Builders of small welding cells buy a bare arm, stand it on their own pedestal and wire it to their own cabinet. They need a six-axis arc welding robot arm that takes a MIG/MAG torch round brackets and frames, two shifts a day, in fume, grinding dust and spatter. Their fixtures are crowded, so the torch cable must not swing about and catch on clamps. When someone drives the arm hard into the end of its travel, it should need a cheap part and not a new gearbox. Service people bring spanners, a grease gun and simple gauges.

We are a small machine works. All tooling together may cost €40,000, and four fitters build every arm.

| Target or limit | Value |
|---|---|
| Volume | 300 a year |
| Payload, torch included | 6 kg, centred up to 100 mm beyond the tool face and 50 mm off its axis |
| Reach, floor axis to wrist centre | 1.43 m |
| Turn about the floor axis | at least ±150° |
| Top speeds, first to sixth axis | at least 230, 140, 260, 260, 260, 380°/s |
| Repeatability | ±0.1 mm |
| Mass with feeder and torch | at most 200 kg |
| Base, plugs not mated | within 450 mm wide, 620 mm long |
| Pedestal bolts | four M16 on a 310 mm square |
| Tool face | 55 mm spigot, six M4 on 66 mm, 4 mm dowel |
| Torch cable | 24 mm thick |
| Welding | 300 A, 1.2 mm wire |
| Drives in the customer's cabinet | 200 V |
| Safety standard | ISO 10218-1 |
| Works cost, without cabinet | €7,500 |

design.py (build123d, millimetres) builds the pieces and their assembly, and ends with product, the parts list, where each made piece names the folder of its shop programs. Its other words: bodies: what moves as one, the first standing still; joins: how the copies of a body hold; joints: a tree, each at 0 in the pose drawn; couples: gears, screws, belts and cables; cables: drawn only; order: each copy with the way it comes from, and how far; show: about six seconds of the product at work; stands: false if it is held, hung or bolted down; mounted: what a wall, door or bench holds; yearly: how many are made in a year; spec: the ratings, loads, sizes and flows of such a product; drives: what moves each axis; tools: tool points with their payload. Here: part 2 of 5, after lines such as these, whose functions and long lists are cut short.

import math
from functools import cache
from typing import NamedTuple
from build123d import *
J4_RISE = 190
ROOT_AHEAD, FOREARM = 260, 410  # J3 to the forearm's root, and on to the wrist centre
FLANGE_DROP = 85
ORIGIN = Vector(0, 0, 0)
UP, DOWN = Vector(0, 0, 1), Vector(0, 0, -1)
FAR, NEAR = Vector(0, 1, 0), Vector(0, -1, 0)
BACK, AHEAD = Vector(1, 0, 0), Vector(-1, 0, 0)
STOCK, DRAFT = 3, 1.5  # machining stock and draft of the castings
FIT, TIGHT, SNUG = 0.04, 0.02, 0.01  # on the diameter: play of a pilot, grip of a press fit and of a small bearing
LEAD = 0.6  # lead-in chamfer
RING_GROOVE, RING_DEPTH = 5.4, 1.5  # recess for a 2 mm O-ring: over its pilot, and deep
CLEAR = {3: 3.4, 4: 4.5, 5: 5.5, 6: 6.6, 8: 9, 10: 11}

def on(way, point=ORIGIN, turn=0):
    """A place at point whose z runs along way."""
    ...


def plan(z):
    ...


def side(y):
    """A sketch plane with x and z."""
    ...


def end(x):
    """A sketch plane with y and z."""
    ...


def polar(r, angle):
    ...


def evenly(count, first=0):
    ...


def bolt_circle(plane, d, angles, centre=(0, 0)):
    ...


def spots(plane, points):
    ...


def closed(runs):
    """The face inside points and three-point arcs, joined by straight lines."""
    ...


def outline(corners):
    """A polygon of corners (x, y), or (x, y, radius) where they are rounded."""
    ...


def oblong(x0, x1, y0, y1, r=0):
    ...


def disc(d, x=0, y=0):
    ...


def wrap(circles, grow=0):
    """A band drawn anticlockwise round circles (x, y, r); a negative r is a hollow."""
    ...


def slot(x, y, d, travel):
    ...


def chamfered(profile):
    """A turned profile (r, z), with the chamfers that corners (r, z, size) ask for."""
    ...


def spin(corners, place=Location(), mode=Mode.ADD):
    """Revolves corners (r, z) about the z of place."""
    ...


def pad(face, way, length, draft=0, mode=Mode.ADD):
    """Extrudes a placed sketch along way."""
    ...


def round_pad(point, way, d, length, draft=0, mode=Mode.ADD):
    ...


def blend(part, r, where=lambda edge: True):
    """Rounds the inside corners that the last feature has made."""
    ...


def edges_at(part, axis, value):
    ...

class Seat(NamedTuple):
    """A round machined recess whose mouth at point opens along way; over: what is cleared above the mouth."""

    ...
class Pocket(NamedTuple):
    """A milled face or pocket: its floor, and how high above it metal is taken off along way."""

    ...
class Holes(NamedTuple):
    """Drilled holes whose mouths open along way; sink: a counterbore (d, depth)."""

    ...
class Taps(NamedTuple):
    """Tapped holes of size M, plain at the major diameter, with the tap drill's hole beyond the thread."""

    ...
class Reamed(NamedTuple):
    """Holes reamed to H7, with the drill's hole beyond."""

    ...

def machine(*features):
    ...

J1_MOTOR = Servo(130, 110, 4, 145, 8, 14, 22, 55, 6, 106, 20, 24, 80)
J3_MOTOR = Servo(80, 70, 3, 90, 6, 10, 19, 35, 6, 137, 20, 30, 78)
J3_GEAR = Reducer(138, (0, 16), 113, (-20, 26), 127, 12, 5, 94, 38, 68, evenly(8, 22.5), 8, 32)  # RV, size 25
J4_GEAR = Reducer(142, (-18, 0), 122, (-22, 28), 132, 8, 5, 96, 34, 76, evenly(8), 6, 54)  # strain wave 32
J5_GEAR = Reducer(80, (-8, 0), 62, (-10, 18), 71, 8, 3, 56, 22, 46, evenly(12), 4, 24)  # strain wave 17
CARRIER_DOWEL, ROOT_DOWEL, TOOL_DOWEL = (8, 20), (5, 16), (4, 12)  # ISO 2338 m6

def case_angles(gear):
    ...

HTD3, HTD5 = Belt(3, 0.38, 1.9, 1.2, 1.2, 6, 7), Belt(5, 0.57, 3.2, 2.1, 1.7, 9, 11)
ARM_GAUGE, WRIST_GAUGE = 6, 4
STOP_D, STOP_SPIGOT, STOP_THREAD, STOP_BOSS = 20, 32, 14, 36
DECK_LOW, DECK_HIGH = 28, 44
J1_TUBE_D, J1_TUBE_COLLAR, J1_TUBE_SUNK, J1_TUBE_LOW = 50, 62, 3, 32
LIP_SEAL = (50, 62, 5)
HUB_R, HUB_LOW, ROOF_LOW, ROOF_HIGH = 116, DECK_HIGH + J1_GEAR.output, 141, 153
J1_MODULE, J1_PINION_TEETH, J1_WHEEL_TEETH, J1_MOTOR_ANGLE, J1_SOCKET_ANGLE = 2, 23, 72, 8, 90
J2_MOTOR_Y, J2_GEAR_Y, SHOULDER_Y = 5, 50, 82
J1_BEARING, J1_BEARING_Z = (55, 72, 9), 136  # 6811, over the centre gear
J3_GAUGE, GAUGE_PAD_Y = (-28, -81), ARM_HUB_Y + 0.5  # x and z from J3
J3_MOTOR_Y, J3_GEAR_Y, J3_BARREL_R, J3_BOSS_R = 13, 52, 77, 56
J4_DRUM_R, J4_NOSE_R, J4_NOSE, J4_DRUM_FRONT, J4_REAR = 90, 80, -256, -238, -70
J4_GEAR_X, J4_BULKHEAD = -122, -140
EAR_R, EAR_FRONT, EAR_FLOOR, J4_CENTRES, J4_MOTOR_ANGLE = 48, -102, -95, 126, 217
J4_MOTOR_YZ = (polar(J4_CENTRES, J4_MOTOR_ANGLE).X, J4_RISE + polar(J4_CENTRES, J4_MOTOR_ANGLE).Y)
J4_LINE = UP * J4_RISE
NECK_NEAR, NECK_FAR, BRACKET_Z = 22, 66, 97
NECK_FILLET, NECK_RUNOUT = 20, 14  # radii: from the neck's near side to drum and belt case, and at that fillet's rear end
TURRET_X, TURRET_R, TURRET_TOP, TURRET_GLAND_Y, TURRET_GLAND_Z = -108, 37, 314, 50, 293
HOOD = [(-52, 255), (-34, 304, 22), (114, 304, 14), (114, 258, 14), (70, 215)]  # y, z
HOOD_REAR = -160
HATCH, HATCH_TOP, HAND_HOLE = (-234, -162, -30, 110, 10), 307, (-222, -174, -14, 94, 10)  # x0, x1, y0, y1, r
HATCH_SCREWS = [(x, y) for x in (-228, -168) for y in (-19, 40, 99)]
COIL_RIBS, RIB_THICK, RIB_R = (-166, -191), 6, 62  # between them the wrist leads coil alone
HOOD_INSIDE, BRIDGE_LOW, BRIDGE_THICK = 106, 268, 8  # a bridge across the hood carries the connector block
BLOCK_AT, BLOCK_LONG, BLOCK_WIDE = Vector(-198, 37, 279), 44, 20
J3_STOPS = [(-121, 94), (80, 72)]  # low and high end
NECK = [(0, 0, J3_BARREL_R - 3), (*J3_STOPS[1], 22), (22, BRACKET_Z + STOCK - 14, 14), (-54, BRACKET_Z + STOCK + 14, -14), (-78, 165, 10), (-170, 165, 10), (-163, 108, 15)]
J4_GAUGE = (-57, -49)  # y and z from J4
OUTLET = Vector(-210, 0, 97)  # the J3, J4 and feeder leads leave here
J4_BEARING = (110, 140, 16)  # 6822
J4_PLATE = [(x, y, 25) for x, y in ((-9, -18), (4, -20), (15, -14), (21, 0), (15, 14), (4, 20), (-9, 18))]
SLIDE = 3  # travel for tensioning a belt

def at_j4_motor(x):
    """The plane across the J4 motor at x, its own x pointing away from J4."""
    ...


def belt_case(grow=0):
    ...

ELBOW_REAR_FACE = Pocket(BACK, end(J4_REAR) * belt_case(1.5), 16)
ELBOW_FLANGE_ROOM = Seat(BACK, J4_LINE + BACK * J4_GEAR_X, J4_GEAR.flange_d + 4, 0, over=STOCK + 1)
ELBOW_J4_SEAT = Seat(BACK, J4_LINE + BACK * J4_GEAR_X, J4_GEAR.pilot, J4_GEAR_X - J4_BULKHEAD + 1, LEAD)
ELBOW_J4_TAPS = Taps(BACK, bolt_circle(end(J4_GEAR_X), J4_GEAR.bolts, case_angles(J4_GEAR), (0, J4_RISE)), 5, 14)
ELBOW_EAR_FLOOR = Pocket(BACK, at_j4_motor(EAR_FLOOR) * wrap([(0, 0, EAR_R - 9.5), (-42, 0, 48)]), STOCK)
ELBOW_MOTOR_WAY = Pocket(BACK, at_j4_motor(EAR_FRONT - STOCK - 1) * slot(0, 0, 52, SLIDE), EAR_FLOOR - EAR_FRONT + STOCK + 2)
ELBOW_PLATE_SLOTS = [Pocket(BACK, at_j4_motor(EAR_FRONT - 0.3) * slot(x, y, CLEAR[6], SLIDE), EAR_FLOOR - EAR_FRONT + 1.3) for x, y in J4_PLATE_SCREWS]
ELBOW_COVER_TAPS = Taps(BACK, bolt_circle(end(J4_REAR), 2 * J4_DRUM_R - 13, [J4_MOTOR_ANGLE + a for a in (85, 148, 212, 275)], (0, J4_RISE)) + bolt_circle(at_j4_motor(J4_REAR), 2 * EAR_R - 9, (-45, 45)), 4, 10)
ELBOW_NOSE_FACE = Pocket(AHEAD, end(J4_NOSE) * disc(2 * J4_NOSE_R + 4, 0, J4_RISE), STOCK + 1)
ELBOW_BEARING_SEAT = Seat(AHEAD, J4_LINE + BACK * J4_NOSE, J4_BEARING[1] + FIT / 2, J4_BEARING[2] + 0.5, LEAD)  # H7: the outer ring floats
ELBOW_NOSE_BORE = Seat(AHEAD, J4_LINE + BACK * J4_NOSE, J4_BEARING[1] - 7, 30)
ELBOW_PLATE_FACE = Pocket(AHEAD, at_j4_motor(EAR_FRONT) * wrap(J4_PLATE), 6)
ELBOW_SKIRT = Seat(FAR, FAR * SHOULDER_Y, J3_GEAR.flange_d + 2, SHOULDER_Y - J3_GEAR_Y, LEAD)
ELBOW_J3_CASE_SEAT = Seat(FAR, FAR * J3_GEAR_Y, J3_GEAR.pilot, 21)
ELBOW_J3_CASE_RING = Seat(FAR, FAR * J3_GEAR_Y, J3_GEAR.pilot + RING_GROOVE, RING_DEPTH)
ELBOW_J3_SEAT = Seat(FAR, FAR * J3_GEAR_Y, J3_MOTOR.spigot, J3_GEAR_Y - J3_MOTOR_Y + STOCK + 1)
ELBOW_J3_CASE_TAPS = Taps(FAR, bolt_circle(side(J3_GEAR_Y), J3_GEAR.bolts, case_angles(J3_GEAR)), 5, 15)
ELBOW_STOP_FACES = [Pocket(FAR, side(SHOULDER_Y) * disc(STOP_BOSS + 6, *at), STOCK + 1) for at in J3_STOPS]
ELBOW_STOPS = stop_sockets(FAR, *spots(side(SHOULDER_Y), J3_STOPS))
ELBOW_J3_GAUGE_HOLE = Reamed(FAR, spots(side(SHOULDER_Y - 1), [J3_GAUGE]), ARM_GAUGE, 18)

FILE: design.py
ELBOW_J4_GAUGE_HOLE = Reamed(AHEAD, [J4_LINE + (J4_NOSE, *J4_GAUGE)], WRIST_GAUGE, 8)
ELBOW_HATCH_FACE = Pocket(UP, plan(HATCH_TOP) * oblong(HATCH[0] - 2, HATCH[1] + 2, HATCH[2] - 2, HATCH[3] + 2, 12), STOCK + 1)
ELBOW_HATCH_TAPS = Taps(UP, spots(plan(HATCH_TOP), HATCH_SCREWS), 4, 9)
ELBOW_BLOCK_FACE = Pocket(UP, Pos(BLOCK_AT) * oblong(-BLOCK_LONG / 2, BLOCK_LONG / 2, -BLOCK_WIDE / 2 - 7, BLOCK_WIDE / 2 + 7, 6), STOCK + 1)
ELBOW_BLOCK_TAP = Taps(UP, [BLOCK_AT], 4, BLOCK_AT.Z - BRIDGE_LOW + 1.5)
ELBOW_GLAND_FACE = Pocket(FAR, side(TURRET_GLAND_Y) * disc(40, TURRET_X, TURRET_GLAND_Z), STOCK + 1)
ELBOW_GLAND_TAP = Taps(FAR, [Vector(TURRET_X, TURRET_GLAND_Y, TURRET_GLAND_Z)], 25, 12)
ELBOW_GLAND_WAY = Holes(FAR, ELBOW_GLAND_TAP.points, ELBOW_GLAND_TAP.drill, 26)
ELBOW_J3_FACE = Seat(NEAR, FAR * J3_MOTOR_Y, 2 * J3_BOSS_R + 4, 0, over=STOCK + 1)
ELBOW_J3_RING = Seat(NEAR, FAR * J3_MOTOR_Y, J3_MOTOR.spigot + RING_GROOVE, RING_DEPTH)
ELBOW_J3_TAPS = Taps(NEAR, bolt_circle(side(J3_MOTOR_Y), J3_MOTOR.bolts, J3_MOTOR.corners), 6, 12)  # they end 3 short of the grease room
ELBOW_BRACKET_FACE = Pocket(FAR, side(NECK_NEAR - 2) * oblong(-46, 72, BRACKET_Z, BRACKET_Z + 24, 11), NECK_FAR - NECK_NEAR + 3)
ELBOW_BRACKET_TAPS = Taps(UP, spots(plan(BRACKET_Z), [(x, y) for x in (-22, 12) for y in (33, 55)]), 8, 17)
ELBOW_OUTLET_FACE = Pocket(DOWN, plan(OUTLET.Z) * disc(42, OUTLET.X, 0), STOCK + 1)
ELBOW_OUTLET_TAP = Taps(DOWN, [OUTLET], 25, 17)
ELBOW_GREASE_TAP = Taps(DOWN, [Vector(0, 29, 1.5 - J3_BARREL_R)], 8, 12)
ELBOW_GREASE_WAY = Holes(DOWN, ELBOW_GREASE_TAP.points, ELBOW_GREASE_TAP.drill, 42)


def neck_fillet(body):
    """The section of the neck's near side, filleted to the body over it."""
    with BuildSketch() as section:
        add([body, oblong(NECK_NEAR + 0.2, NECK_FAR, 0, J4_RISE)])
        fillet(section.vertices().sort_by_distance((NECK_NEAR, J4_RISE - J4_DRUM_R))[0], NECK_FILLET)
    return section.face()


@cache
def elbow_skin():
    """The elbow's outside: J3 barrel, neck, J4 drum with its cable hood and turret, and the belt case."""
    rear = J4_REAR + STOCK
    with BuildPart() as hood:
        pad(end(J4_DRUM_FRONT + 2) * outline(HOOD), BACK, HOOD_REAR - J4_DRUM_FRONT - 2)
        fillet((edges_at(hood, BACK, HOOD_REAR) + edges_at(hood, BACK, J4_DRUM_FRONT + 2)).filter_by(lambda e: max((e @ 0).Z, (e @ 1).Z) > 257 or (e @ 0.5).Y > 80), 10)
    with BuildPart() as neck:
        pad(side(NECK_NEAR) * wrap(NECK), FAR, NECK_FAR - NECK_NEAR)
        fillet(edges_at(neck, FAR, NECK_NEAR) + edges_at(neck, FAR, NECK_FAR), 5)
    with BuildPart() as root:  # the neck's fillet under the drum and the belt case
        pad(end(EAR_FRONT) * neck_fillet(disc(2 * J4_DRUM_R - 2.4, 0, J4_RISE)), AHEAD, EAR_FRONT - J4_DRUM_FRONT)
        pad(end(EAR_FRONT - STOCK + 0.2) * neck_fillet(belt_case(-0.2)), BACK, rear + NECK_RUNOUT - EAR_FRONT + STOCK)
        runout = [(J4_REAR, -J4_DRUM_R), (J4_REAR, NECK_NEAR + 0.4, NECK_RUNOUT), (0, NECK_NEAR + 0.4)]
        pad(plan(0) * outline([(J4_NOSE, -J4_DRUM_R), *runout, (0, NECK_FAR), (J4_NOSE, NECK_FAR)]), UP, J4_RISE, mode=Mode.INTERSECT)
        pad(side(NECK_NEAR + 2) * wrap(NECK, -5.5), NEAR, 1.5 * NECK_FILLET, mode=Mode.INTERSECT)
    with BuildPart() as cove:  # the blend from the drum to the belt case, clear of the motor's plate
        r, x = J4_DRUM_R - 1.2, EAR_FRONT - STOCK + 0.2
        spin([(r - 4, x + 1), (r - 4, x - 11), (r, x - 11), (r, x, 10), (r + 11, x), (r + 11, x + 1)], on(BACK, J4_LINE))
        pad(end(x + 2) * belt_case(-2), AHEAD, 15, mode=Mode.INTERSECT)
        pad(at_j4_motor(x + 2) * wrap(J4_PLATE, 1), AHEAD, 15, mode=Mode.SUBTRACT)
    with BuildPart() as part:
        spin([(0, J4_NOSE - STOCK), (J4_NOSE_R - 1, J4_NOSE - STOCK), (J4_NOSE_R, J4_DRUM_FRONT, 4), (J4_DRUM_R - 1, J4_DRUM_FRONT, 5), (J4_DRUM_R - 1, EAR_FRONT), (0, EAR_FRONT)], on(BACK, J4_LINE))
        pad(end(EAR_FRONT - STOCK) * belt_case(), BACK, rear - EAR_FRONT + STOCK)
        add(hood.part)
        blend(part, 8)
        spin([(0, 250), (TURRET_R + 1.5, 250), (TURRET_R, TURRET_TOP, 9), (0, TURRET_TOP)], Pos(TURRET_X, 0, 0))
        pad(end(TURRET_X) * outline([(-27, 260), (-23, 302, 9), (23, 302, 9), (27, 260)]), AHEAD, TURRET_X - HOOD_REAR + 12)
        blend(part, 5)
        round_pad(Vector(TURRET_X, 20, TURRET_GLAND_Z), FAR, 37, TURRET_GLAND_Y + STOCK - 20, DRAFT)
        blend(part, 3)
        add(neck.part)
        round_pad(OUTLET + UP * 10, DOWN, 38, 10 + STOCK, 3)
        blend(part, 3)
        spin([(0, J3_MOTOR_Y - STOCK), (J3_BOSS_R - 1, J3_MOTOR_Y - STOCK), (J3_BOSS_R, NECK_NEAR - STOCK, 4), (J3_BARREL_R - 2, NECK_NEAR - STOCK, 8), (J3_BARREL_R, SHOULDER_Y, 3), (0, SHOULDER_Y)], on(FAR))
        blend(part, 5)
        for x, z in J3_STOPS:
            round_pad(Vector(x, NECK_FAR - 10, z), FAR, STOP_BOSS + 4, SHOULDER_Y + STOCK - NECK_FAR + 10, 3)
        pad(side(SHOULDER_Y - 1) * wrap([(*J3_GAUGE, 8), (0.8 * J3_GAUGE[0], 0.8 * J3_GAUGE[1], 11)]), NEAR, 16)  # zero mark
        pad(plan(HATCH_TOP + STOCK) * oblong(*HATCH), DOWN, 22)
        add(cove.part)
        add(root.part)
    return part.part


@cache
def elbow_room():
    """The rooms for belt, gear and cable coil in the J4 drum."""
    nose, bulkhead, coil = J4_BEARING[1] / 2 - 6, J4_GEAR.pilot / 2 - STOCK, J4_DRUM_R - 9
    with BuildPart() as part:
        spin([(0, J4_NOSE - 5), (nose, J4_NOSE - 5), (nose, -232), (coil, -226, 6), (coil, J4_BULKHEAD, 6), (bulkhead, J4_BULKHEAD), (bulkhead, J4_GEAR_X + STOCK), (77, J4_GEAR_X + STOCK, 3), (77, J4_REAR + 5), (0, J4_REAR + 5)], on(BACK, J4_LINE))
        pad(end(EAR_FLOOR + 2) * wrap([(0, J4_RISE, 76), (*J4_MOTOR_YZ, EAR_R - 9)]), BACK, J4_REAR + 3 - EAR_FLOOR)
        pad(end(J4_DRUM_FRONT + 10) * outline([(-40, 255), (-28, 296, 14), (HOOD_INSIDE, 296, 8), (HOOD_INSIDE, 262, 8), (62, 218)]), BACK, HOOD_REAR - J4_DRUM_FRONT - 18)
        pad(plan(290) * oblong(*HAND_HOLE), UP, HATCH_TOP + STOCK + 10 - 290)
        for x in COIL_RIBS:
            spin([(RIB_R, x, 2.5), (coil + 1, x), (coil + 1, x - RIB_THICK), (RIB_R, x - RIB_THICK, 2.5)], on(BACK, J4_LINE), Mode.SUBTRACT)
        bridge = Pos(BLOCK_AT.X, BLOCK_AT.Y, BRIDGE_LOW)
        pad(bridge * (end(-35) * oblong(-BLOCK_WIDE / 2, BLOCK_WIDE / 2, 0, BRIDGE_THICK, 3)), BACK, 70, mode=Mode.SUBTRACT)
        pad(bridge * (plan(4) * oblong(2 - BLOCK_LONG / 2, BLOCK_LONG / 2 - 2, 1 - BLOCK_WIDE / 2, BLOCK_WIDE / 2 - 1, 4)), UP, BLOCK_AT.Z + STOCK - BRIDGE_LOW - 4, 3, Mode.SUBTRACT)
        spin([(0, 279), (TURRET_R - 8, 279), (TURRET_R - 8, TURRET_TOP - 7, 4), (0, TURRET_TOP - 7)], Pos(TURRET_X, 0, 0))
        pad(end(TURRET_X) * oblong(-16, 16, 279, 295, 4), AHEAD, TURRET_X - HOOD_REAR + 16)
    return part.part


def j3_bore():
    near, case, skirt = J3_MOTOR.spigot / 2 - STOCK, J3_GEAR.pilot / 2 - STOCK, J3_GEAR.flange_d / 2 + 1 - STOCK
    with BuildPart() as part:
        spin([(0, J3_MOTOR_Y - STOCK - 1), (near, J3_MOTOR_Y - STOCK - 1), (near, 34), (case, 34), (case, J3_GEAR_Y + STOCK), (skirt, J3_GEAR_Y + STOCK), (skirt, SHOULDER_Y + 1), (0, SHOULDER_Y + 1)], on(FAR))
    return part.part


def make_elbow():
    with BuildPart() as part:
        add(elbow_skin())
        add([elbow_room(), j3_bore()], mode=Mode.SUBTRACT)
        machine(ELBOW_REAR_FACE, ELBOW_FLANGE_ROOM, ELBOW_J4_SEAT, ELBOW_EAR_FLOOR, ELBOW_MOTOR_WAY, *ELBOW_PLATE_SLOTS)
        machine(ELBOW_NOSE_FACE, ELBOW_BEARING_SEAT, ELBOW_NOSE_BORE, ELBOW_PLATE_FACE, ELBOW_OUTLET_FACE)
        machine(ELBOW_SKIRT, ELBOW_J3_CASE_SEAT, ELBOW_J3_CASE_RING, ELBOW_J3_SEAT, *ELBOW_STOP_FACES, ELBOW_GLAND_FACE, ELBOW_J3_FACE, ELBOW_J3_RING, ELBOW_BRACKET_FACE)
        machine(ELBOW_J4_TAPS, ELBOW_COVER_TAPS, ELBOW_J3_CASE_TAPS, *ELBOW_STOPS, ELBOW_GLAND_TAP, ELBOW_GLAND_WAY, ELBOW_J3_TAPS, ELBOW_BRACKET_TAPS, ELBOW_OUTLET_TAP)
        machine(ELBOW_GREASE_TAP, ELBOW_GREASE_WAY, ELBOW_HATCH_FACE, ELBOW_HATCH_TAPS, ELBOW_BLOCK_FACE, ELBOW_BLOCK_TAP, ELBOW_J3_GAUGE_HOLE, ELBOW_J4_GAUGE_HOLE)
    return part.part


# ------------------------------------------------------------------ Forearm (origin: on J4, in its mounting face)

ROOT_THICK, ROOT_BOLTS, ROOT_PILOT, ROOT_GRIP = 32, 94, 62, 27
CASE_FRONT, CASE_NEAR, CASE_LOW, CASE_HIGH = -188, -55, 52, 114
ROOT_PAD_R, ROOT_PAD_HIGH = 62, 2.5
BEAM_PANEL, PANEL_SUNK, BEAM_SEAM = (-314, -62, -60, 38), 1.5, -326  # the sunk panel's x0, x1, z0, z1
CASE_ROOM = (-176, -31, -47, 60)  # x0, x1, near y, floor
BEAM_NEAR, BEAM_PARTING, BEAM_LEDGE, BEAM_FAR, BEAM_RIM = 88, 104, 111, 120, 8
ROOT_PLATE = [(-78, -69, 28), (BEAM_PARTING, -73), (BEAM_LEDGE, -72.8), (BEAM_LEDGE, 118.6), (BEAM_PARTING, 118.8), (-46, 116, 14), (-78, 72, 45)]  # y, z
MOTOR_WALL, BELT_FLOOR = 91, 97
J5_DRUM_R, J5_DRUM_NEAR, J5_GEAR_Y, J5_GAUGE_R = 50, 74, 92, 37
BEAM = [(-FOREARM, 0, J5_DRUM_R), (-216, -256, -250), (-29, -47, 25), (-22, 92, 18), (-146, 60, 50), (-372, 86, -41)]
GUSSET = [(BEAM_NEAR + 4, -272, 44, 66, 100), (74, -222, 53, 80, 98), (40, -196, 56, 86, 96), (0, CASE_FRONT + 8, 58, 88, 94)]  # y, front x with its low and high z, top
J5_MOTOR_XZ, J6_MOTOR_XZ, IDLER_XZ = (-140, 82), (-69, 82), (-114, 47)
PLATE_SCREWS = [(23, 4), (-23, -4)]  # a key reaches them with belts and idler in place
SEAT_SCREWS = [(-38, -10), (38, -10), (0, -38)]
LID_SCREWS = [(x, y) for x in (-180.5, -20) for y in (-36, 25, 80)]
PLUG_XZ, PLUG_D = (-86, 88), 20
# The ways through spindle, shield and root pass a plug of 15 beside the other lead of 7. The leads lie down in the slot as the forearm goes on
LEAD_WAY_D, LEAD_WAY_LONG, LEAD_WAY_R, LEAD_WAY_ANGLE, LEAD_HOLE_YZ = 17, 24, 41, 135, (-34, 73)
LEAD_SLOT, LEAD_SLOT_ENDS = 16, [(-31.5, 29), (-39, 73)]  # midway between two of the root's screws
LEAD_WAY_YZ, ROOT_DOWEL_YZ = tuple(polar(LEAD_WAY_R, LEAD_WAY_ANGLE))[:2], tuple(polar(37, 22.5))[:2]


def along(face, count, first=0):
    """Points spread evenly round a sketch's outline."""
    return [tuple(face.outer_wire() @ ((k + first) / count))[:2] for k in range(count)]


def lead_way(angle):
    """An oblong way across the radius at this angle."""
    return Rot(0, 0, angle + 90) * slot(0, -LEAD_WAY_R, LEAD_WAY_D, LEAD_WAY_LONG - LEAD_WAY_D)


# The side cover is the beam's fourth wall: it is dowelled and bolted metal to metal, on anaerobic flange sealant
SIDE_SCREWS, SIDE_DOWELS, SIDE_DOWEL = along(wrap(BEAM, -BEAM_RIM / 2), 24, 0.2), along(wrap(BEAM, -BEAM_RIM / 2), 24, 0.7)[::12], (4, 12)
FORE_ROOT_FACE = Pocket(BACK, end(0) * oblong(-85, 130, -80, 125), 6)
FORE_PILOT = Seat(BACK, ORIGIN, ROOT_PILOT, ROOT_THICK + ROOT_PAD_HIGH + 1.5, LEAD)
FORE_BOLT_FACE = Seat(AHEAD, AHEAD * ROOT_GRIP, ROOT_BOLTS + 12, 0, over=10)
FORE_BOLT_HOLES = Holes(BACK, bolt_circle(end(0), ROOT_BOLTS, evenly(8, 22.5)), CLEAR[6], ROOT_GRIP + 2)
FORE_LEAD_SLOT = Pocket(BACK, end(-23) * wrap([(y, z, LEAD_SLOT / 2) for y, z in LEAD_SLOT_ENDS]), 24)
FORE_LEAD_HOLE = Seat(BACK, Vector(0, *LEAD_HOLE_YZ), LEAD_WAY_LONG, 38)
FORE_DOWEL = Reamed(BACK, [Vector(0, *ROOT_DOWEL_YZ)], ROOT_DOWEL[0], ROOT_DOWEL[1] / 2)
FORE_J4_GAUGE_HOLE = Reamed(BACK, [Vector(0, *J4_GAUGE)], WRIST_GAUGE, ROOT_THICK + 1)
FORE_HOSE_HOLE = Holes(BACK, [Vector(0, -67, 62)], CLEAR[6], ROOT_THICK)  # for a user's hose clip
FORE_J5_GAUGE_HOLE = Reamed(FAR, [Vector(J5_GAUGE_R - FOREARM, J5_GEAR_Y, 0)], WRIST_GAUGE, J5_GEAR_Y - J5_DRUM_NEAR + 1)
FORE_RIM_FACE = Pocket(FAR, side(BEAM_FAR) * oblong(-465, 8, -80, 125), STOCK + 1)
FORE_BELT_ROOM = Pocket(FAR, side(BELT_FLOOR) * wrap(BEAM, -BEAM_RIM), BEAM_FAR - BELT_FLOOR + 1)
FORE_J5_FLANGE = Seat(FAR, Vector(-FOREARM, BELT_FLOOR, 0), J5_GEAR.flange_d + 2, BELT_FLOOR - J5_GEAR_Y)
FORE_J5_SEAT = Seat(FAR, Vector(-FOREARM, J5_GEAR_Y, 0), J5_GEAR.pilot, J5_GEAR_Y - J5_DRUM_NEAR + 1, LEAD)
FORE_J5_TAPS = Taps(FAR, bolt_circle(side(J5_GEAR_Y), J5_GEAR.bolts, case_angles(J5_GEAR), (-FOREARM, 0)), 3, 10)
FORE_MOTOR_WAYS = [Pocket(FAR, side(MOTOR_WALL - STOCK - 1) * slot(x, z, 26, SLIDE), 11) for x, z in (J5_MOTOR_XZ, J6_MOTOR_XZ)]
FORE_PLATE_SLOTS = [Pocket(FAR, side(MOTOR_WALL - 0.2) * slot(x + u, z + v, CLEAR[5], SLIDE), BELT_FLOOR - MOTOR_WALL + 1.2) for x, z in (J5_MOTOR_XZ, J6_MOTOR_XZ) for u, v in PLATE_SCREWS]
FORE_SEAT_TAPS = Taps(FAR, spots(side(BELT_FLOOR), [(IDLER_XZ[0] + u, IDLER_XZ[1] + v) for u, v in SEAT_SCREWS]), 4, 11)
FORE_COVER_TAPS = Taps(FAR, spots(side(BEAM_FAR), SIDE_SCREWS), 4, 11)
FORE_COVER_DOWELS = Reamed(FAR, spots(side(BEAM_FAR), SIDE_DOWELS), SIDE_DOWEL[0], 7.5)
FORE_LID_FACE = Pocket(UP, plan(CASE_HIGH) * oblong(-195, 8, -70, 130), 6)
FORE_MOTOR_FACE = Pocket(UP, plan(CASE_ROOM[3]) * oblong(CASE_ROOM[0], CASE_ROOM[1], MOTOR_WALL - 18, MOTOR_WALL, 5.5), CASE_HIGH - CASE_ROOM[3] + 1)
FORE_LID_TAPS = Taps(UP, spots(plan(CASE_HIGH), LID_SCREWS), 3, 9)
FORE_PLUG_HOLE = Holes(NEAR, spots(side(CASE_NEAR), [PLUG_XZ]), PLUG_D - 4, 9)


@cache
def forearm_skin():
    """The forearm's outside: root plate, motor case, arched beam and J5 drum."""
    rear, far, top = STOCK + 1.5, BEAM_FAR + STOCK - BEAM_PARTING, CASE_HIGH + STOCK + 1.5
    ahead_of_root = plan(-90) * outline([(-60, -90), (2.4 - ROOT_THICK, -90), (-1.6 - ROOT_THICK, 140), (-60, 140)])
    with BuildPart() as collar:
        r = ROOT_PAD_R
        pad(end(-20) * outline([(-r, -r, r - 2), (BEAM_NEAR + 8, -r - 3), (BEAM_NEAR + 8, r + 3), (-r, r, r - 2)]), AHEAD, 30)
        pad(Pos(AHEAD * ROOT_PAD_HIGH) * ahead_of_root, UP, 220, mode=Mode.SUBTRACT)
    with BuildPart() as root:
        pad(end(10) * outline(ROOT_PLATE), AHEAD, 60)
        pad(ahead_of_root, UP, 220, mode=Mode.SUBTRACT)
        fillet(root.faces().sort_by(Axis.X)[0].edges().filter_by(lambda e: e.center().Y < 100), 4)
        add(collar.part)
        pad(plan(-90) * outline([(rear - 3.4, -90), (rear, BEAM_PARTING), (rear - 0.4, BEAM_PARTING + far), (-60, BEAM_PARTING + far), (-60, 150), (20, 150), (20, -90)]), UP, 220, mode=Mode.SUBTRACT)
        pad(plan(-90) * oblong(-60, 1 - ROOT_THICK, BEAM_NEAR + 8, 140), UP, 220, mode=Mode.SUBTRACT)
    with BuildPart() as case:
        shape = side(BEAM_PARTING) * outline([(CASE_FRONT, CASE_LOW, 14), (-10, CASE_LOW), (-10, top), (CASE_FRONT, top)])
        pad(shape, NEAR, BEAM_PARTING - CASE_NEAR, 1)
        fillet(edges_at(case, FAR, CASE_NEAR).filter_by(lambda e: e.center().X < -20 and e.center().Z < 110), 8)
        pad(shape, FAR, BEAM_LEDGE - BEAM_PARTING, 1)
    with BuildSketch() as panel:
        add(wrap(BEAM, -13))
        add(oblong(*BEAM_PANEL), mode=Mode.INTERSECT)
    with BuildPart() as part:
        pad(side(BEAM_PARTING) * wrap(BEAM, 0.5), NEAR, BEAM_PARTING - BEAM_NEAR, DRAFT)
        fillet(edges_at(part, FAR, BEAM_NEAR), 6)
        pad(side(BEAM_NEAR) * panel.face(), FAR, PANEL_SUNK, 30, Mode.SUBTRACT)
        pad(side(BEAM_NEAR) * oblong(BEAM_SEAM - 3, BEAM_SEAM + 3, -60, 80), FAR, PANEL_SUNK, 40, Mode.SUBTRACT)
        pad(side(BEAM_PARTING) * wrap(BEAM, 0.5), FAR, far, DRAFT)
        spin([(0, J5_DRUM_NEAR), (J5_DRUM_R - 2, J5_DRUM_NEAR, 2), (J5_DRUM_R - 1, BEAM_PARTING), (0, BEAM_PARTING)], on(FAR, AHEAD * FOREARM))
        blend(part, 4)
        add(case.part)
        blend(part, 6, lambda e: abs(e.center().Y - BEAM_NEAR) < 0.01 and e.center().X < -20 and e.length > 18)
        add(root.part)
        loft([side(y) * outline([(x, low, 5), (CASE_FRONT + 20, CASE_LOW + 3), (CASE_FRONT + 20, crest), (x, high, 5)]) for y, x, low, high, crest in GUSSET])
        pad(side(BEAM_FAR + STOCK) * wrap(BEAM, -BEAM_RIM - 1.5), NEAR, far, DRAFT, Mode.SUBTRACT)
    return part.part


@cache
def forearm_room():
    """The room for the J5 and J6 motors."""
    x0, x1, near, floor = CASE_ROOM
    with BuildPart() as part:
        pad(plan(floor) * oblong(x0, x1, near, MOTOR_WALL - STOCK, 6), UP, CASE_HIGH + 8 - floor)
    return part.part


def make_forearm():
    with BuildPart() as part:
        add(forearm_skin())
        add(forearm_room(), mode=Mode.SUBTRACT)
        machine(FORE_ROOT_FACE, FORE_RIM_FACE, FORE_LID_FACE, FORE_PILOT, FORE_BOLT_FACE, FORE_LEAD_SLOT, FORE_MOTOR_FACE)
        machine(FORE_BELT_ROOM, FORE_J5_FLANGE, FORE_J5_SEAT, *FORE_MOTOR_WAYS, *FORE_PLATE_SLOTS)
        machine(FORE_BOLT_HOLES, FORE_LEAD_HOLE, FORE_J5_TAPS, FORE_SEAT_TAPS, FORE_COVER_TAPS, FORE_LID_TAPS, FORE_PLUG_HOLE)
        machine(FORE_DOWEL, FORE_COVER_DOWELS, FORE_HOSE_HOLE, FORE_J4_GAUGE_HOLE, FORE_J5_GAUGE_HOLE)
    return part.part


# ------------------------------------------------------------------ Wrist housing (origin: the wrist centre)

RING_R, RING_TOP, RING_LOW = 58, -17, -56
CHEEK_R, CHEEK_NEAR, CHEEK_FAR, CHEEK_TOP = 47, 33, 72, 42
J6_MODULE, J6_PINION_TEETH, J6_RING_TEETH = 0.8, 18, 112
J6_CENTRES = J6_MODULE * (J6_PINION_TEETH + J6_RING_TEETH) / 2
MITRE_MODULE, MITRE_TEETH, MITRE_BACK, MITRE_FRONT = 1.25, 20, 21, 9.4  # back and front from the cone's apex
MITRE_SHIM = (8, 10, 0.5)  # it bears on a bearing's inner ring only, and is picked to set the play
J6_BEARING = (80, 96, 8)  # crossed roller RA8008
B688, B698 = (8, 16, 5), (8, 19, 6)
RETAINER_BOLTS = 105
COLLAR_R, COLLAR_FLAT, COLLAR_THICK, COLLAR_SCREWS = 38, 31.5, 3, [(-34.5, 0), (34.5, 0)]
ECCENTRIC, BUSH_SEAT, ECCENTRIC_COLLAR = 0.25, 24, 3  # turning the pinion's bush sets its centres
CROSS_RING = 34  # O-ring between the J5 gear and the wrist
J6_GAUGE_AT = Vector(0, -52, 0)
WELL_AT = Vector(ECCENTRIC, J6_CENTRES, CHEEK_TOP)

WRIST_SOLE = Pocket(DOWN, plan(RING_LOW) * oblong(-62, 62, -62, 80), STOCK + 1)
WRIST_BEARING_SEAT = Seat(DOWN, UP * RING_LOW, J6_BEARING[1], J6_BEARING[2], LEAD)
WRIST_GEAR_ROOM = Seat(DOWN, UP * RING_LOW, 93, 20)
WRIST_RETAINER_TAPS = Taps(DOWN, bolt_circle(plan(RING_LOW), RETAINER_BOLTS, evenly(6)), 3, 9)
WRIST_TOP_FACE = Pocket(UP, plan(CHEEK_TOP) * oblong(-30, 30, CHEEK_NEAR - 6, 80), 6)
WRIST_COLLAR_FACE = Pocket(UP, plan(RING_TOP) * wrap([(18, COLLAR_FLAT - 10, 11), (-18, COLLAR_FLAT - 10, 11), (0, 0, COLLAR_R + 1)]), 6)
WRIST_COLLAR_TAPS = Taps(UP, spots(plan(RING_TOP), COLLAR_SCREWS), 3, 7)
LIP_SEAL_SEAT = Seat(UP, UP * RING_TOP, LIP_SEAL[1], 12, LEAD)
WRIST_BORE = Seat(UP, UP * RING_TOP, 54, 20)
WRIST_WELL = Seat(UP, WELL_AT, 28.5, CHEEK_TOP + MITRE_BACK + ECCENTRIC_COLLAR)
WRIST_SHAFT_SEAT = Seat(UP, WELL_AT, BUSH_SEAT, CHEEK_TOP + 37)
WRIST_PINION_ROOM = Seat(UP, WELL_AT, 18, CHEEK_TOP + 46)
WRIST_CAP_TAPS = Taps(UP, spots(plan(CHEEK_TOP), [(x, y) for x in (-16, 16) for y in (41, 63)]), 3, 8)
WRIST_LOCK_TAP = Taps(FAR, [Vector(ECCENTRIC, CHEEK_FAR, -32)], 4, 10)
WRIST_GREASE_TAP = Taps(polar(1, -30), [polar(RING_R, -30) + DOWN * 41], 8, 15)
WRIST_J5_GAUGE_HOLE = Reamed(FAR, [Vector(J5_GAUGE_R, CHEEK_FAR, 0)], WRIST_GAUGE, CHEEK_FAR - CHEEK_NEAR + 1)
WRIST_J6_GAUGE_HOLE = Reamed(DOWN, [J6_GAUGE_AT + UP * RING_LOW], WRIST_GAUGE, 6)
WRIST_FAR_FACE = Pocket(FAR, side(CHEEK_FAR) * oblong(-55, 55, -62, 52), STOCK + 2)
WRIST_PILOT = Seat(FAR, FAR * CHEEK_FAR, J5_GEAR.output_d, 2, LEAD)
WRIST_RING = Seat(FAR, FAR * (CHEEK_FAR - WRIST_PILOT.depth), CROSS_RING + RING_GROOVE, RING_DEPTH)
WRIST_MITRE_WAY = Seat(FAR, FAR * CHEEK_FAR, 28, 18)
WRIST_BOLT_HOLES = Holes(FAR, bolt_circle(side(WRIST_RING.point.Y), J5_GEAR.output_bolts, (-30, 0, 30, 150, 180, 210)), CLEAR[4], 34)  # six of the gear's twelve
WRIST_BOLT_SEATS = [Seat(NEAR, p + NEAR * 37, 8, 8, over=1) for p in WRIST_BOLT_HOLES.points]

@cache
def wrist_skin():
    """The wrist's outside: the ring round J6, and the cheek on J5 with the pinion's room under it."""
    low = RING_LOW - STOCK
    with BuildPart() as cheek:
        pad(side(CHEEK_NEAR - 2) * wrap([(0, 0, CHEEK_R), (-CHEEK_R + 6, -80, 8.5), (CHEEK_R - 6, -80, 8.5)]), FAR, 50)
        pad(end(-60) * outline([(CHEEK_NEAR - 0.6, low), (CHEEK_FAR + STOCK + 1, low), (CHEEK_FAR + STOCK - 1, 50), (CHEEK_NEAR + 1.4, 50)]), BACK, 120, mode=Mode.INTERSECT)
        fillet(cheek.faces().sort_by(Axis.Y)[0].edges().filter_by(lambda e: e.center().Z > low + 1), 7)
    with BuildPart() as part:
        spin([(22, low), (RING_R + 0.5, low), (RING_R - 0.5, RING_TOP, 9), (24, RING_TOP)])
        add(cheek.part)
        blend(part, 5)
    return part.part


def make_wrist():
    with BuildPart() as part:
        add(wrist_skin())
        machine(WRIST_SOLE, WRIST_BEARING_SEAT, WRIST_GEAR_ROOM, WRIST_TOP_FACE, WRIST_COLLAR_FACE, LIP_SEAL_SEAT, WRIST_BORE)
        machine(WRIST_WELL, WRIST_SHAFT_SEAT, WRIST_PINION_ROOM, WRIST_FAR_FACE, WRIST_PILOT, WRIST_RING, WRIST_MITRE_WAY, *WRIST_BOLT_SEATS)
        machine(WRIST_RETAINER_TAPS, WRIST_COLLAR_TAPS, WRIST_CAP_TAPS, WRIST_BOLT_HOLES, WRIST_LOCK_TAP, WRIST_GREASE_TAP, WRIST_J5_GAUGE_HOLE, WRIST_J6_GAUGE_HOLE)
    return part.part


# ------------------------------------------------------------------ Gears and pulleys

# Per module, off each wheel. The J6 pair is set to 0.01 of play at the tightest place of a turn; runouts of 0.03 in all open that to 0.03.
# With 0.02 in the mitres the flange has under 3.5 arcmin.
J1_BACKLASH, J6_BACKLASH = 0.04, 0.015
KEY_TOP = {2: 0.8, 3: 1.2, 5: 2, 6: 2.5, 8: 3}  # ISO 773 keys stand this far out of their shafts


def spur_outline(module, teeth, backlash):
    """Involute teeth of 20 degrees, the first one on +x."""
    pitch, alpha = module * teeth / 2, math.radians(20)
    base, tip, root = pitch * math.cos(alpha), pitch + module, pitch - 1.25 * module
    involute = lambda a: math.tan(a) - a
    half = lambda r: math.degrees((math.pi / 2 - backlash) / teeth + involute(alpha) - involute(math.acos(min(base / r, 1))))
    start = max(base, root + 0.45 * module)
    flank = (start, (start + tip) / 2, tip)
    foot = min(half(start) + math.degrees(0.42 * module / root), 176 / teeth)
    bend = (root + 0.16 * (start - root) + 0.05 * module, half(start) + 0.36 * (foot - half(start)))
    runs = []
    for a in evenly(teeth):
        runs.append((polar(root, a - foot), polar(bend[0], a - bend[1]), polar(start, a - half(start))))
        runs.append(tuple(polar(r, a - half(r)) for r in flank))
        runs.append(tuple(polar(r, a + half(r)) for r in flank[::-1]))
        runs.append((polar(start, a + half(start)), polar(bend[0], a + bend[1]), polar(root, a + foot)))
    return closed(runs)


def cut_teeth(module, teeth, z0, z1, backlash):
    gaps = Face(disc(module * (teeth + 4)).outer_wire(), [spur_outline(module, teeth, backlash).outer_wire()])
    pad(plan(z0) * gaps, UP, z1 - z0, mode=Mode.SUBTRACT)


def groove(belt, teeth):
    """One groove of a pulley, on +x."""
    inner = belt.tip(teeth) - belt.deep + belt.groove / 2
    return slot(inner + belt.groove / 2, 0, belt.groove, belt.groove)


def cut_grooves(belt, teeth, z0):
    add([Solid.extrude(Rot(0, 0, a) * (plan(z0) * groove(belt, teeth)), UP * belt.face) for a in evenly(teeth)], mode=Mode.SUBTRACT)


def keyway_top(shaft, key):
    return shaft / 2 + KEY_TOP[key] + 0.3


def cut_keyway(shaft, key, z0, z1):
    pad(plan(z0) * oblong(0, keyway_top(shaft, key), -key / 2, key / 2), UP, z1 - z0, mode=Mode.SUBTRACT)


def keyseat(z):
    """The seat of a 2 x 2 x 10 key in an 8 mm shaft, its middle at z."""
    return Pocket(BACK, end(2.8) * wrap([(0, z - 4, 1), (0, z + 4, 1)]), 2)


J1_WHEEL_Z, J1_WHEEL_WIDE, J1_HUB_PILOT, J1_PILOT_DEEP = 120, 14, 60, 6
J1_WHEEL_TIP, J1_WHEEL_BORE = J1_MODULE * (J1_WHEEL_TEETH + 2) / 2, J1_TUBE_D + 1
J1_JOURNAL_D, J1_JOURNAL = J1_BEARING[0] + SNUG, (J1_BEARING_Z - J1_WHEEL_Z, J1_BEARING_Z + J1_BEARING[2] - J1_WHEEL_Z)
J1_WHEEL = chamfered([
    (J1_HUB_PILOT / 2, 0, LEAD), (J1_WHEEL_TIP, 0), (J1_WHEEL_TIP, J1_WHEEL_WIDE), (29.5, J1_WHEEL_WIDE), (29.5, J1_JOURNAL[0]), (J1_JOURNAL_D / 2, J1_JOURNAL[0]),
    (J1_JOURNAL_D / 2, J1_JOURNAL[1], 0.4), (J1_WHEEL_BORE / 2, J1_JOURNAL[1]), (J1_WHEEL_BORE / 2, J1_PILOT_DEEP), (J1_HUB_PILOT / 2, J1_PILOT_DEEP)])
J1_WHEEL_HOLES = Holes(UP, bolt_circle(plan(J1_WHEEL_WIDE), 75, evenly(6)), CLEAR[5], J1_WHEEL_WIDE + 1, (10, 5.5))


def make_j1_wheel():
    with BuildPart() as part:
        spin(J1_WHEEL)
        cut_teeth(J1_MODULE, J1_WHEEL_TEETH, 0, J1_WHEEL_WIDE, J1_BACKLASH)
        machine(J1_WHEEL_HOLES)
    return part.part


J1_PINION_WIDE, J1_PINION_LONG, J1_PINION_HUB = 17, 29, 39
J1_PINION_TIP = J1_MODULE * (J1_PINION_TEETH + 2) / 2
J1_PINION = chamfered([(J1_MOTOR.shaft / 2, 0, LEAD), (J1_PINION_TIP, 0), (J1_PINION_TIP, J1_PINION_WIDE), (J1_PINION_HUB / 2, J1_PINION_WIDE), (J1_PINION_HUB / 2, J1_PINION_LONG, LEAD), (J1_MOTOR.shaft / 2, J1_PINION_LONG, LEAD)])
J1_PINION_TAP = Taps(BACK, [Vector(J1_PINION_HUB / 2, 0, 23)], 5, 8)


def make_j1_pinion():
    with BuildPart() as part:
        spin(J1_PINION)
        cut_teeth(J1_MODULE, J1_PINION_TEETH, 0, J1_PINION_WIDE, J1_BACKLASH)
        cut_keyway(J1_MOTOR.shaft, J1_MOTOR.key, 0, J1_PINION_LONG)
        machine(J1_PINION_TAP)
    return part.part


J4_TEETH, J5_TEETH, J6_FIRST_TEETH, J6_SECOND_TEETH = (24, 48), (20, 40), (20, 60), (16, 32)
J4_INPUT_X, J4_INPUT_D, J4_BORE, J4_INPUT_BOLTS = -92, 45, 36, 40.5  # the hollow shaft of a size 32 gear
J4_PULLEY = chamfered([(J4_INPUT_D / 2, -2, 0.4), (40, -2), (40, 1), (HTD5.tip(J4_TEETH[1]), 1), (HTD5.tip(J4_TEETH[1]), 1 + HTD5.face), (J4_BORE / 2 - 1, 1 + HTD5.face, 0.4), (J4_BORE / 2 - 1, 0), (J4_INPUT_D / 2, 0)])
J4_PULLEY_HOLES = Holes(UP, bolt_circle(plan(1 + HTD5.face), J4_INPUT_BOLTS, evenly(6)), CLEAR[3], 13)


def make_j4_pulley():
    with BuildPart() as part:
        spin(J4_PULLEY)
        cut_grooves(HTD5, J4_TEETH[1], 1)
        machine(J4_PULLEY_HOLES)
    return part.part


INNER_BELTS_Y, OUTER_BELT_Y = 104, 114  # where the pulleys' teeth begin
J5_INPUT_D, J5_BORE, J5_PULLEY_BOLTS, J5_PULLEY_WEB = 28, 14, 22, B688[2] + 1
SEAT_688, LIP_688 = (B688[1] - SNUG) / 2, 7.2  # radii: the outer ring's seat, and its shoulder
J5_PULLEY = chamfered([
    (J5_INPUT_D / 2, -1.5, 0.3), (21, -1.5), (21, 0), (HTD3.tip(J5_TEETH[1]), 0), (HTD3.tip(J5_TEETH[1]), HTD3.face), (14.5, HTD3.face), (14.5, J5_PULLEY_WEB),
    (LIP_688, J5_PULLEY_WEB), (LIP_688, B688[2]), (SEAT_688, B688[2]), (SEAT_688, 0, 0.3), (J5_INPUT_D / 2, 0)])
J5_PULLEY_HOLES = Holes(UP, bolt_circle(plan(J5_PULLEY_WEB), J5_PULLEY_BOLTS, evenly(4)), CLEAR[3], J5_PULLEY_WEB + 1)


def make_j5_pulley():
    with BuildPart() as part:
        spin(J5_PULLEY)
        cut_grooves(HTD3, J5_TEETH[1], 0)
        machine(J5_PULLEY_HOLES)
    return part.part


STEP, IDLER_FLANGE_R = OUTER_BELT_Y - INNER_BELTS_Y, 14.5
IDLER_LONG, IDLER_BEARINGS = STEP + HTD5.face, (0, 13)  # one bearing under each belt
IDLER_PULLEY = chamfered([
    (LIP_688, -1), (11, -1), (11, 0), (HTD3.tip(J6_FIRST_TEETH[1]), 0), (HTD3.tip(J6_FIRST_TEETH[1]), HTD3.face), (IDLER_FLANGE_R, HTD3.face), (IDLER_FLANGE_R, STEP),
    (HTD5.tip(J6_SECOND_TEETH[0]), STEP), (HTD5.tip(J6_SECOND_TEETH[0]), IDLER_LONG), (SEAT_688, IDLER_LONG, 0.3), (SEAT_688, 0), (LIP_688, 0)])
IDLER_SPIGOT = IDLER_LONG - IDLER_BEARINGS[1] - B688[2]
IDLER_FLANGE = chamfered([(6.5, -IDLER_SPIGOT), (SEAT_688 + TIGHT, -IDLER_SPIGOT, 0.3), (SEAT_688 + TIGHT, 0), (IDLER_FLANGE_R, 0), (IDLER_FLANGE_R, 2), (6.5, 2)])


def make_idler_pulley():
    with BuildPart() as part:
        spin(IDLER_PULLEY)
        cut_grooves(HTD3, J6_FIRST_TEETH[1], 0)
        cut_grooves(HTD5, J6_SECOND_TEETH[0], STEP)
    return part.part


def make_idler_flange():
    return turned(IDLER_FLANGE)


# The cross shaft's z runs from the mitre gears' apex to the J6 pulley; the pinion shaft's is the wrist's.
JOURNAL, CROSS_SEAL, PULLEY_FLANGE = 4 - 0.005, (10, 17, 3), 1
# The 688 in the J5 pulley locates the cross shaft, and the shim behind it sets the mitres from the belt side. The 698 at the gear floats 0.5 each way.
CROSS_FLOAT = 0.5
CROSS_SHOULDERS, CROSS_END = (MITRE_BACK + B698[2], INNER_BELTS_Y - J6_CENTRES - MITRE_SHIM[2]), OUTER_BELT_Y + HTD5.face - J6_CENTRES
CROSS_SHAFT = chamfered([
    (0, MITRE_FRONT + 0.3), (JOURNAL, MITRE_FRONT + 0.3, 0.4), (JOURNAL, CROSS_SHOULDERS[0]), (CROSS_SEAL[0] / 2, CROSS_SHOULDERS[0]),
    (CROSS_SEAL[0] / 2, CROSS_SHOULDERS[1], 0.3), (JOURNAL, CROSS_SHOULDERS[1]), (JOURNAL, CROSS_END - 0.3, 0.4), (0, CROSS_END - 0.3)])
CROSS_KEYS = (MITRE_FRONT + 6, CROSS_END - 6.5)
CROSS_TAPS = [Taps(DOWN, [UP * (MITRE_FRONT + 0.3)], 3, 7), Taps(UP, [UP * (CROSS_END - 0.3)], 3, 7)]


def make_cross_shaft():
    with BuildPart() as part:
        spin(CROSS_SHAFT)
        machine(*CROSS_TAPS, *map(keyseat, CROSS_KEYS))
    return part.part


J6_TEETH_Z = (-45, -37)
J6_PINION_TIP = J6_MODULE * (J6_PINION_TEETH + 2) / 2
PINION_SHAFT = chamfered([(0, J6_TEETH_Z[0]), (J6_PINION_TIP, J6_TEETH_Z[0]), (J6_PINION_TIP, J6_TEETH_Z[1]), (5.5, J6_TEETH_Z[1]), (5.5, -MITRE_BACK - 2 * B698[2]), (JOURNAL, -MITRE_BACK - 2 * B698[2]), (JOURNAL, -MITRE_FRONT - 0.3, 0.4), (0, -MITRE_FRONT - 0.3)])
PINION_TAP = Taps(UP, [DOWN * (MITRE_FRONT + 0.3)], 3, 7)


def make_pinion_shaft():
    with BuildPart() as part:
        spin(PINION_SHAFT)
        cut_teeth(J6_MODULE, J6_PINION_TEETH, *J6_TEETH_Z, J6_BACKLASH)
        machine(PINION_TAP, keyseat(-CROSS_KEYS[0]))
    return part.part


J6_BORE, J6_BOLTS, J6_RING_LOW = 45, 66, RING_LOW - 2.8
J6_RING_TIP = J6_MODULE * (J6_RING_TEETH + 2) / 2
J6_SEAT_R = (J6_BEARING[0] + SNUG) / 2  # pressed in its bearing; the teeth are cut last, on this seat
J6_RING = chamfered([(J6_BORE / 2, J6_RING_LOW, LEAD), (J6_SEAT_R, J6_RING_LOW, LEAD), (J6_SEAT_R, RING_LOW + J6_BEARING[2]), (42.5, RING_LOW + J6_BEARING[2]), (42.5, J6_TEETH_Z[0]), (J6_RING_TIP, J6_TEETH_Z[0]), (J6_RING_TIP, J6_TEETH_Z[1]), (LIP_SEAL[0] / 2, J6_TEETH_Z[1]), (LIP_SEAL[0] / 2, -21.5, 0.8), (J6_BORE / 2, -21.5, 0.4)])
J6_RING_TAPS = Taps(DOWN, bolt_circle(plan(J6_RING_LOW), J6_BOLTS, evenly(6, 30)), 4, 11)


def make_ring_gear():
    with BuildPart() as part:
        spin(J6_RING)
        cut_teeth(J6_MODULE, J6_RING_TEETH, *J6_TEETH_Z, J6_BACKLASH)
        machine(J6_RING_TAPS)
    return part.part


# ------------------------------------------------------------------ Turned pieces

J1_TUBE_Z = DECK_HIGH - J1_TUBE_SUNK
J1_TUBE_BORE, J1_TUBE_ENDS = 44, (J1_TUBE_LOW - J1_TUBE_Z, ROOF_HIGH + STOCK - J1_TUBE_Z)
J1_TUBE = chamfered([  # pressed into the deck, its collar shut in under the reducer's carrier
    (J1_TUBE_BORE / 2, J1_TUBE_ENDS[0], LEAD), (J1_TUBE_D / 2 + TIGHT, J1_TUBE_ENDS[0], LEAD), (J1_TUBE_D / 2 + TIGHT, 0), (J1_TUBE_COLLAR / 2, 0), (J1_TUBE_COLLAR / 2, J1_TUBE_SUNK - 0.1),
    (J1_TUBE_D / 2 - FIT / 2, J1_TUBE_SUNK - 0.1), (J1_TUBE_D / 2 - FIT / 2, J1_TUBE_ENDS[1], 1), (J1_TUBE_BORE / 2, J1_TUBE_ENDS[1], LEAD)])


def spanner_flats(across, z, long):
    return [Pocket(UP, plan(z) * oblong(s * across / 2, s * (across / 2 + 4), -9, 9), long + 1) for s in (-1, 1)]


STOP_LONG, STOP_TIP, STOP_RELIEF, STOP_SLEEVE_AT, STOP_SLEEVE = 44, 12, 3.15, 24, (11.6, 25, 14)
STOP_FLATS = spanner_flats(10, STOP_SLEEVE_AT + STOP_SLEEVE[2] + 0.5, STOP_LONG - STOP_SLEEVE_AT - STOP_SLEEVE[2])


def stop_pin(stem):
    """The M12 end only keeps it in its socket; the sleeve is pushed onto its tip."""
    spigot = STOP_D / 2 - FIT / 2
    return chamfered([
        (0, -STOP_SPIGOT - STOP_THREAD), (6, -STOP_SPIGOT - STOP_THREAD, 1), (6, -STOP_SPIGOT - STOP_RELIEF), (4.6, -STOP_SPIGOT - STOP_RELIEF), (4.6, -STOP_SPIGOT), (spigot, -STOP_SPIGOT, LEAD),
        (spigot, -2), (stem / 2, 1), (stem / 2, STOP_SLEEVE_AT), (STOP_TIP / 2, STOP_SLEEVE_AT), (STOP_TIP / 2, STOP_LONG, 0.8), (0, STOP_LONG)])


J4_TUBE_D, J4_TUBE_WALL, J4_TUBE_FROM, J4_TUBE_LONG = 32, 1, -58, 134  # it shields the torch cable from the gear's fast shaft
J4_TUBE_SEAL = (J4_TUBE_D, 42, 4)
GUIDE_D, GUIDE_WALL, GUIDE_FROM, GUIDE_LONG = 45, 2.5, J4_TUBE_FROM - J4_TUBE_LONG, 160
SPINDLE_X, SHIELD_THICK = J4_GEAR_X - J4_GEAR.output, 1.5
SPINDLE_LONG = ROOT_AHEAD + SPINDLE_X - SHIELD_THICK
SPINDLE_SHOULDER = SPINDLE_X - J4_NOSE - J4_BEARING[2]
SPINDLE_WAIST = (10, SPINDLE_SHOULDER - 5, 56)  # from, to, diameter
SPINDLE = chamfered([
    (J4_TUBE_D / 2 + 0.05, -3, LEAD), (J4_GEAR.bore / 2 - FIT / 2, -3, LEAD), (J4_GEAR.bore / 2 - FIT / 2, 0), (46, 0), (46, SPINDLE_WAIST[0]),
    (SPINDLE_WAIST[2] / 2, SPINDLE_WAIST[0]), (SPINDLE_WAIST[2] / 2, SPINDLE_WAIST[1]), (58, SPINDLE_WAIST[1]),
    (58, SPINDLE_SHOULDER), (J4_BEARING[0] / 2 + SNUG / 2, SPINDLE_SHOULDER), (J4_BEARING[0] / 2 + SNUG / 2, SPINDLE_LONG, 1), (ROOT_PILOT / 2 - FIT / 2, SPINDLE_LONG), (ROOT_PILOT / 2 - FIT / 2, SPINDLE_LONG + 5.5, LEAD),
    (GUIDE_D / 2 + 0.05, SPINDLE_LONG + 5.5, LEAD), (GUIDE_D / 2 + 0.05, SPINDLE_X - GUIDE_FROM), (J4_TUBE_D / 2 + 0.05, SPINDLE_X - GUIDE_FROM)])
SPINDLE_HOLES = Holes(DOWN, bolt_circle(plan(0), J4_GEAR.output_bolts, J4_GEAR.output_angles), CLEAR[6], 11)
SPINDLE_WAYS = Holes(UP, bolt_circle(plan(SPINDLE_LONG), 2 * LEAD_WAY_R, J4_GEAR.output_angles), LEAD_WAY_D, 25)
SPINDLE_LEAD_WAY = Pocket(UP, plan(SPINDLE_WAIST[1] - 1) * lead_way(-LEAD_WAY_ANGLE), SPINDLE_LONG - SPINDLE_WAIST[1] + 2)
SPINDLE_TAPS = Taps(UP, bolt_circle(plan(SPINDLE_LONG), ROOT_BOLTS, evenly(8, 22.5)), 6, 15)
SPINDLE_DOWEL = Reamed(UP, [Vector(ROOT_DOWEL_YZ[0], -ROOT_DOWEL_YZ[1], SPINDLE_LONG)], ROOT_DOWEL[0], ROOT_DOWEL[1] / 2)

SEAT_THICK, AXLE_FOOT, AXLE_SHOULDER = 5, 12, INNER_BELTS_Y - BELT_FLOOR
AXLE_STACK = AXLE_SHOULDER + IDLER_BEARINGS[1] + B688[2]
AXLE = chamfered([
    (0, 0.2), (AXLE_FOOT / 2 + TIGHT, 0.2, 0.4), (AXLE_FOOT / 2 + TIGHT, SEAT_THICK), (6.75, SEAT_THICK), (6.75, SEAT_THICK + 1.3), (5.25, SEAT_THICK + 1.3),
    (5.25, AXLE_SHOULDER), (JOURNAL, AXLE_SHOULDER), (JOURNAL, AXLE_STACK - 0.3, 0.4), (0, AXLE_STACK - 0.3)])
AXLE_TAP = Taps(UP, [UP * (AXLE_STACK - 0.3)], 4, 9)
SPACER_Y = INNER_BELTS_Y + B688[2]
SPACER_LONG = OUTER_BELT_Y - PULLEY_FLANGE - SPACER_Y
SPACER = [(4.05, 0), (5.25, 0), (5.25, SPACER_LONG), (4.05, SPACER_LONG)]

SEAT_698, SLIDING_698, BUSH_R = (B698[1] - SNUG) / 2, (B698[1] + FIT / 2) / 2, BUSH_SEAT / 2 - 0.015
CROSS_BEARING_FLOOR = J6_CENTRES + CROSS_SHOULDERS[0] + CROSS_FLOAT - WRIST_RING.point.Y
CROSS_BUSH_LONG = CROSS_BEARING_FLOOR + CROSS_SEAL[2]
CROSS_BUSH = chamfered([  # it carries the cross shaft's bearing and seal in the J5 gear's plain bore
    (SLIDING_698, 0.1 - RING_DEPTH, 0.3), (CROSS_RING / 2 - 0.1, 0.1 - RING_DEPTH), (CROSS_RING / 2 - 0.1, 0), (BUSH_R, 0), (BUSH_R, CROSS_BUSH_LONG, 0.4),
    (CROSS_SEAL[1] / 2, CROSS_BUSH_LONG, 0.3), (CROSS_SEAL[1] / 2, CROSS_BEARING_FLOOR), (SLIDING_698, CROSS_BEARING_FLOOR)])
ECCENTRIC_BUSH = chamfered([(8.5, -2 * B698[2] - 2), (BUSH_R, -2 * B698[2] - 2, 0.4), (BUSH_R, -ECCENTRIC_COLLAR), (13.75, -ECCENTRIC_COLLAR), (13.75, 0), (8.5, 0)])
ECCENTRIC_SEAT = Seat(UP, AHEAD * ECCENTRIC, 2 * SEAT_698, 2 * B698[2], 0.3)
ECCENTRIC_HOLES = Holes(UP, spots(plan(0), [(0, -11.7), (0, 11.7)]), 2, 1.8)  # for a pin spanner

RETAINER_THICK = 6.5
RETAINER_LAND = J6_BEARING[1] / 2 - 0.2  # it bears on the outer ring only, 0.2 clear of the housing
RETAINER = chamfered([(45.5, 0), (RETAINER_LAND, 0), (RETAINER_LAND, -0.2), (RING_R, -0.2), (RING_R, -RETAINER_THICK, 1), (43, -RETAINER_THICK), (43, -1), (45.5, -1)])
RETAINER_HOLES = Holes(DOWN, bolt_circle(plan(-RETAINER_THICK), RETAINER_BOLTS, evenly(6)), CLEAR[3], 7.5, (6.5, 3.5))
RETAINER_GAUGE_HOLE = Holes(DOWN, [J6_GAUGE_AT + DOWN * RETAINER_THICK], WRIST_GAUGE + 1, 7.5)

FLANGE_R, FLANGE_HIGH, TOOL_PILOT = 56, 21.5, 55  # locates on 55 h7 or 45 H7, with six M4 10 deep and a dowel of 4
FLANGE_TOP = FLANGE_DROP + RING_LOW
FLANGE = chamfered([(J6_BORE / 2, -3, LEAD), (TOOL_PILOT / 2 - 0.01, -3, LEAD), (TOOL_PILOT / 2 - 0.01, 0), (FLANGE_R, 0, 1), (FLANGE_R, FLANGE_HIGH, LEAD), (42.5, FLANGE_HIGH), (42.5, FLANGE_TOP), (J6_BEARING[0] / 2, FLANGE_TOP, 0.4), (J6_BEARING[0] / 2, FLANGE_TOP - 3), (J6_BORE / 2, FLANGE_TOP - 3)])
FLANGE_HOLES = Holes(DOWN, bolt_circle(plan(0), J6_BOLTS, evenly(6, 30)), CLEAR[4], FLANGE_TOP - 2, (8, 9))
FLANGE_TAPS = Taps(DOWN, bolt_circle(plan(0), J6_BOLTS, evenly(6)), 4, 10)
TOOL_DOWEL_AT = polar(J6_BOLTS / 2, 13)
FLANGE_DOWEL, FLANGE_GAUGE_HOLE = Reamed(DOWN, [TOOL_DOWEL_AT], TOOL_DOWEL[0], TOOL_DOWEL[1] / 2), Reamed(DOWN, [J6_GAUGE_AT], WRIST_GAUGE, FLANGE_HIGH + 1)

SLEEVE = chamfered([(20, -46), (22, -46, LEAD), (22, -4), (LIP_SEAL[1] / 2 - 0.1, -4, LEAD), (LIP_SEAL[1] / 2 - 0.1, 0), (COLLAR_R, 0), (COLLAR_R, COLLAR_THICK, 0.5), (20, COLLAR_THICK, 2.5)])
SLEEVE_FLAT = Pocket(UP, plan(-0.5) * oblong(-22, 22, COLLAR_FLAT, COLLAR_R + 2), COLLAR_THICK + 1)
SLEEVE_HOLES = Holes(UP, spots(plan(COLLAR_THICK), COLLAR_SCREWS), CLEAR[3], COLLAR_THICK + 0.5)

MOUNT_R, MOUNT_THICK, MOUNT_LONG, MOUNT_BARREL_R = 39, 8, 38, 22
SHANK_D, SHANK_KEY, SHANK_FLAT = 32, 5, 14.8  # the holder's shank: a key clocks it, and two set screws bear on its flat
MOUNT = chamfered([(TOOL_PILOT / 2, 0, LEAD), (MOUNT_R, 0), (MOUNT_R, -MOUNT_THICK, 1), (MOUNT_BARREL_R, -MOUNT_THICK), (MOUNT_BARREL_R, -MOUNT_LONG, 1), (SHANK_D / 2, -MOUNT_LONG, 0.3), (SHANK_D / 2, -3.5), (TOOL_PILOT / 2, -3.5)])
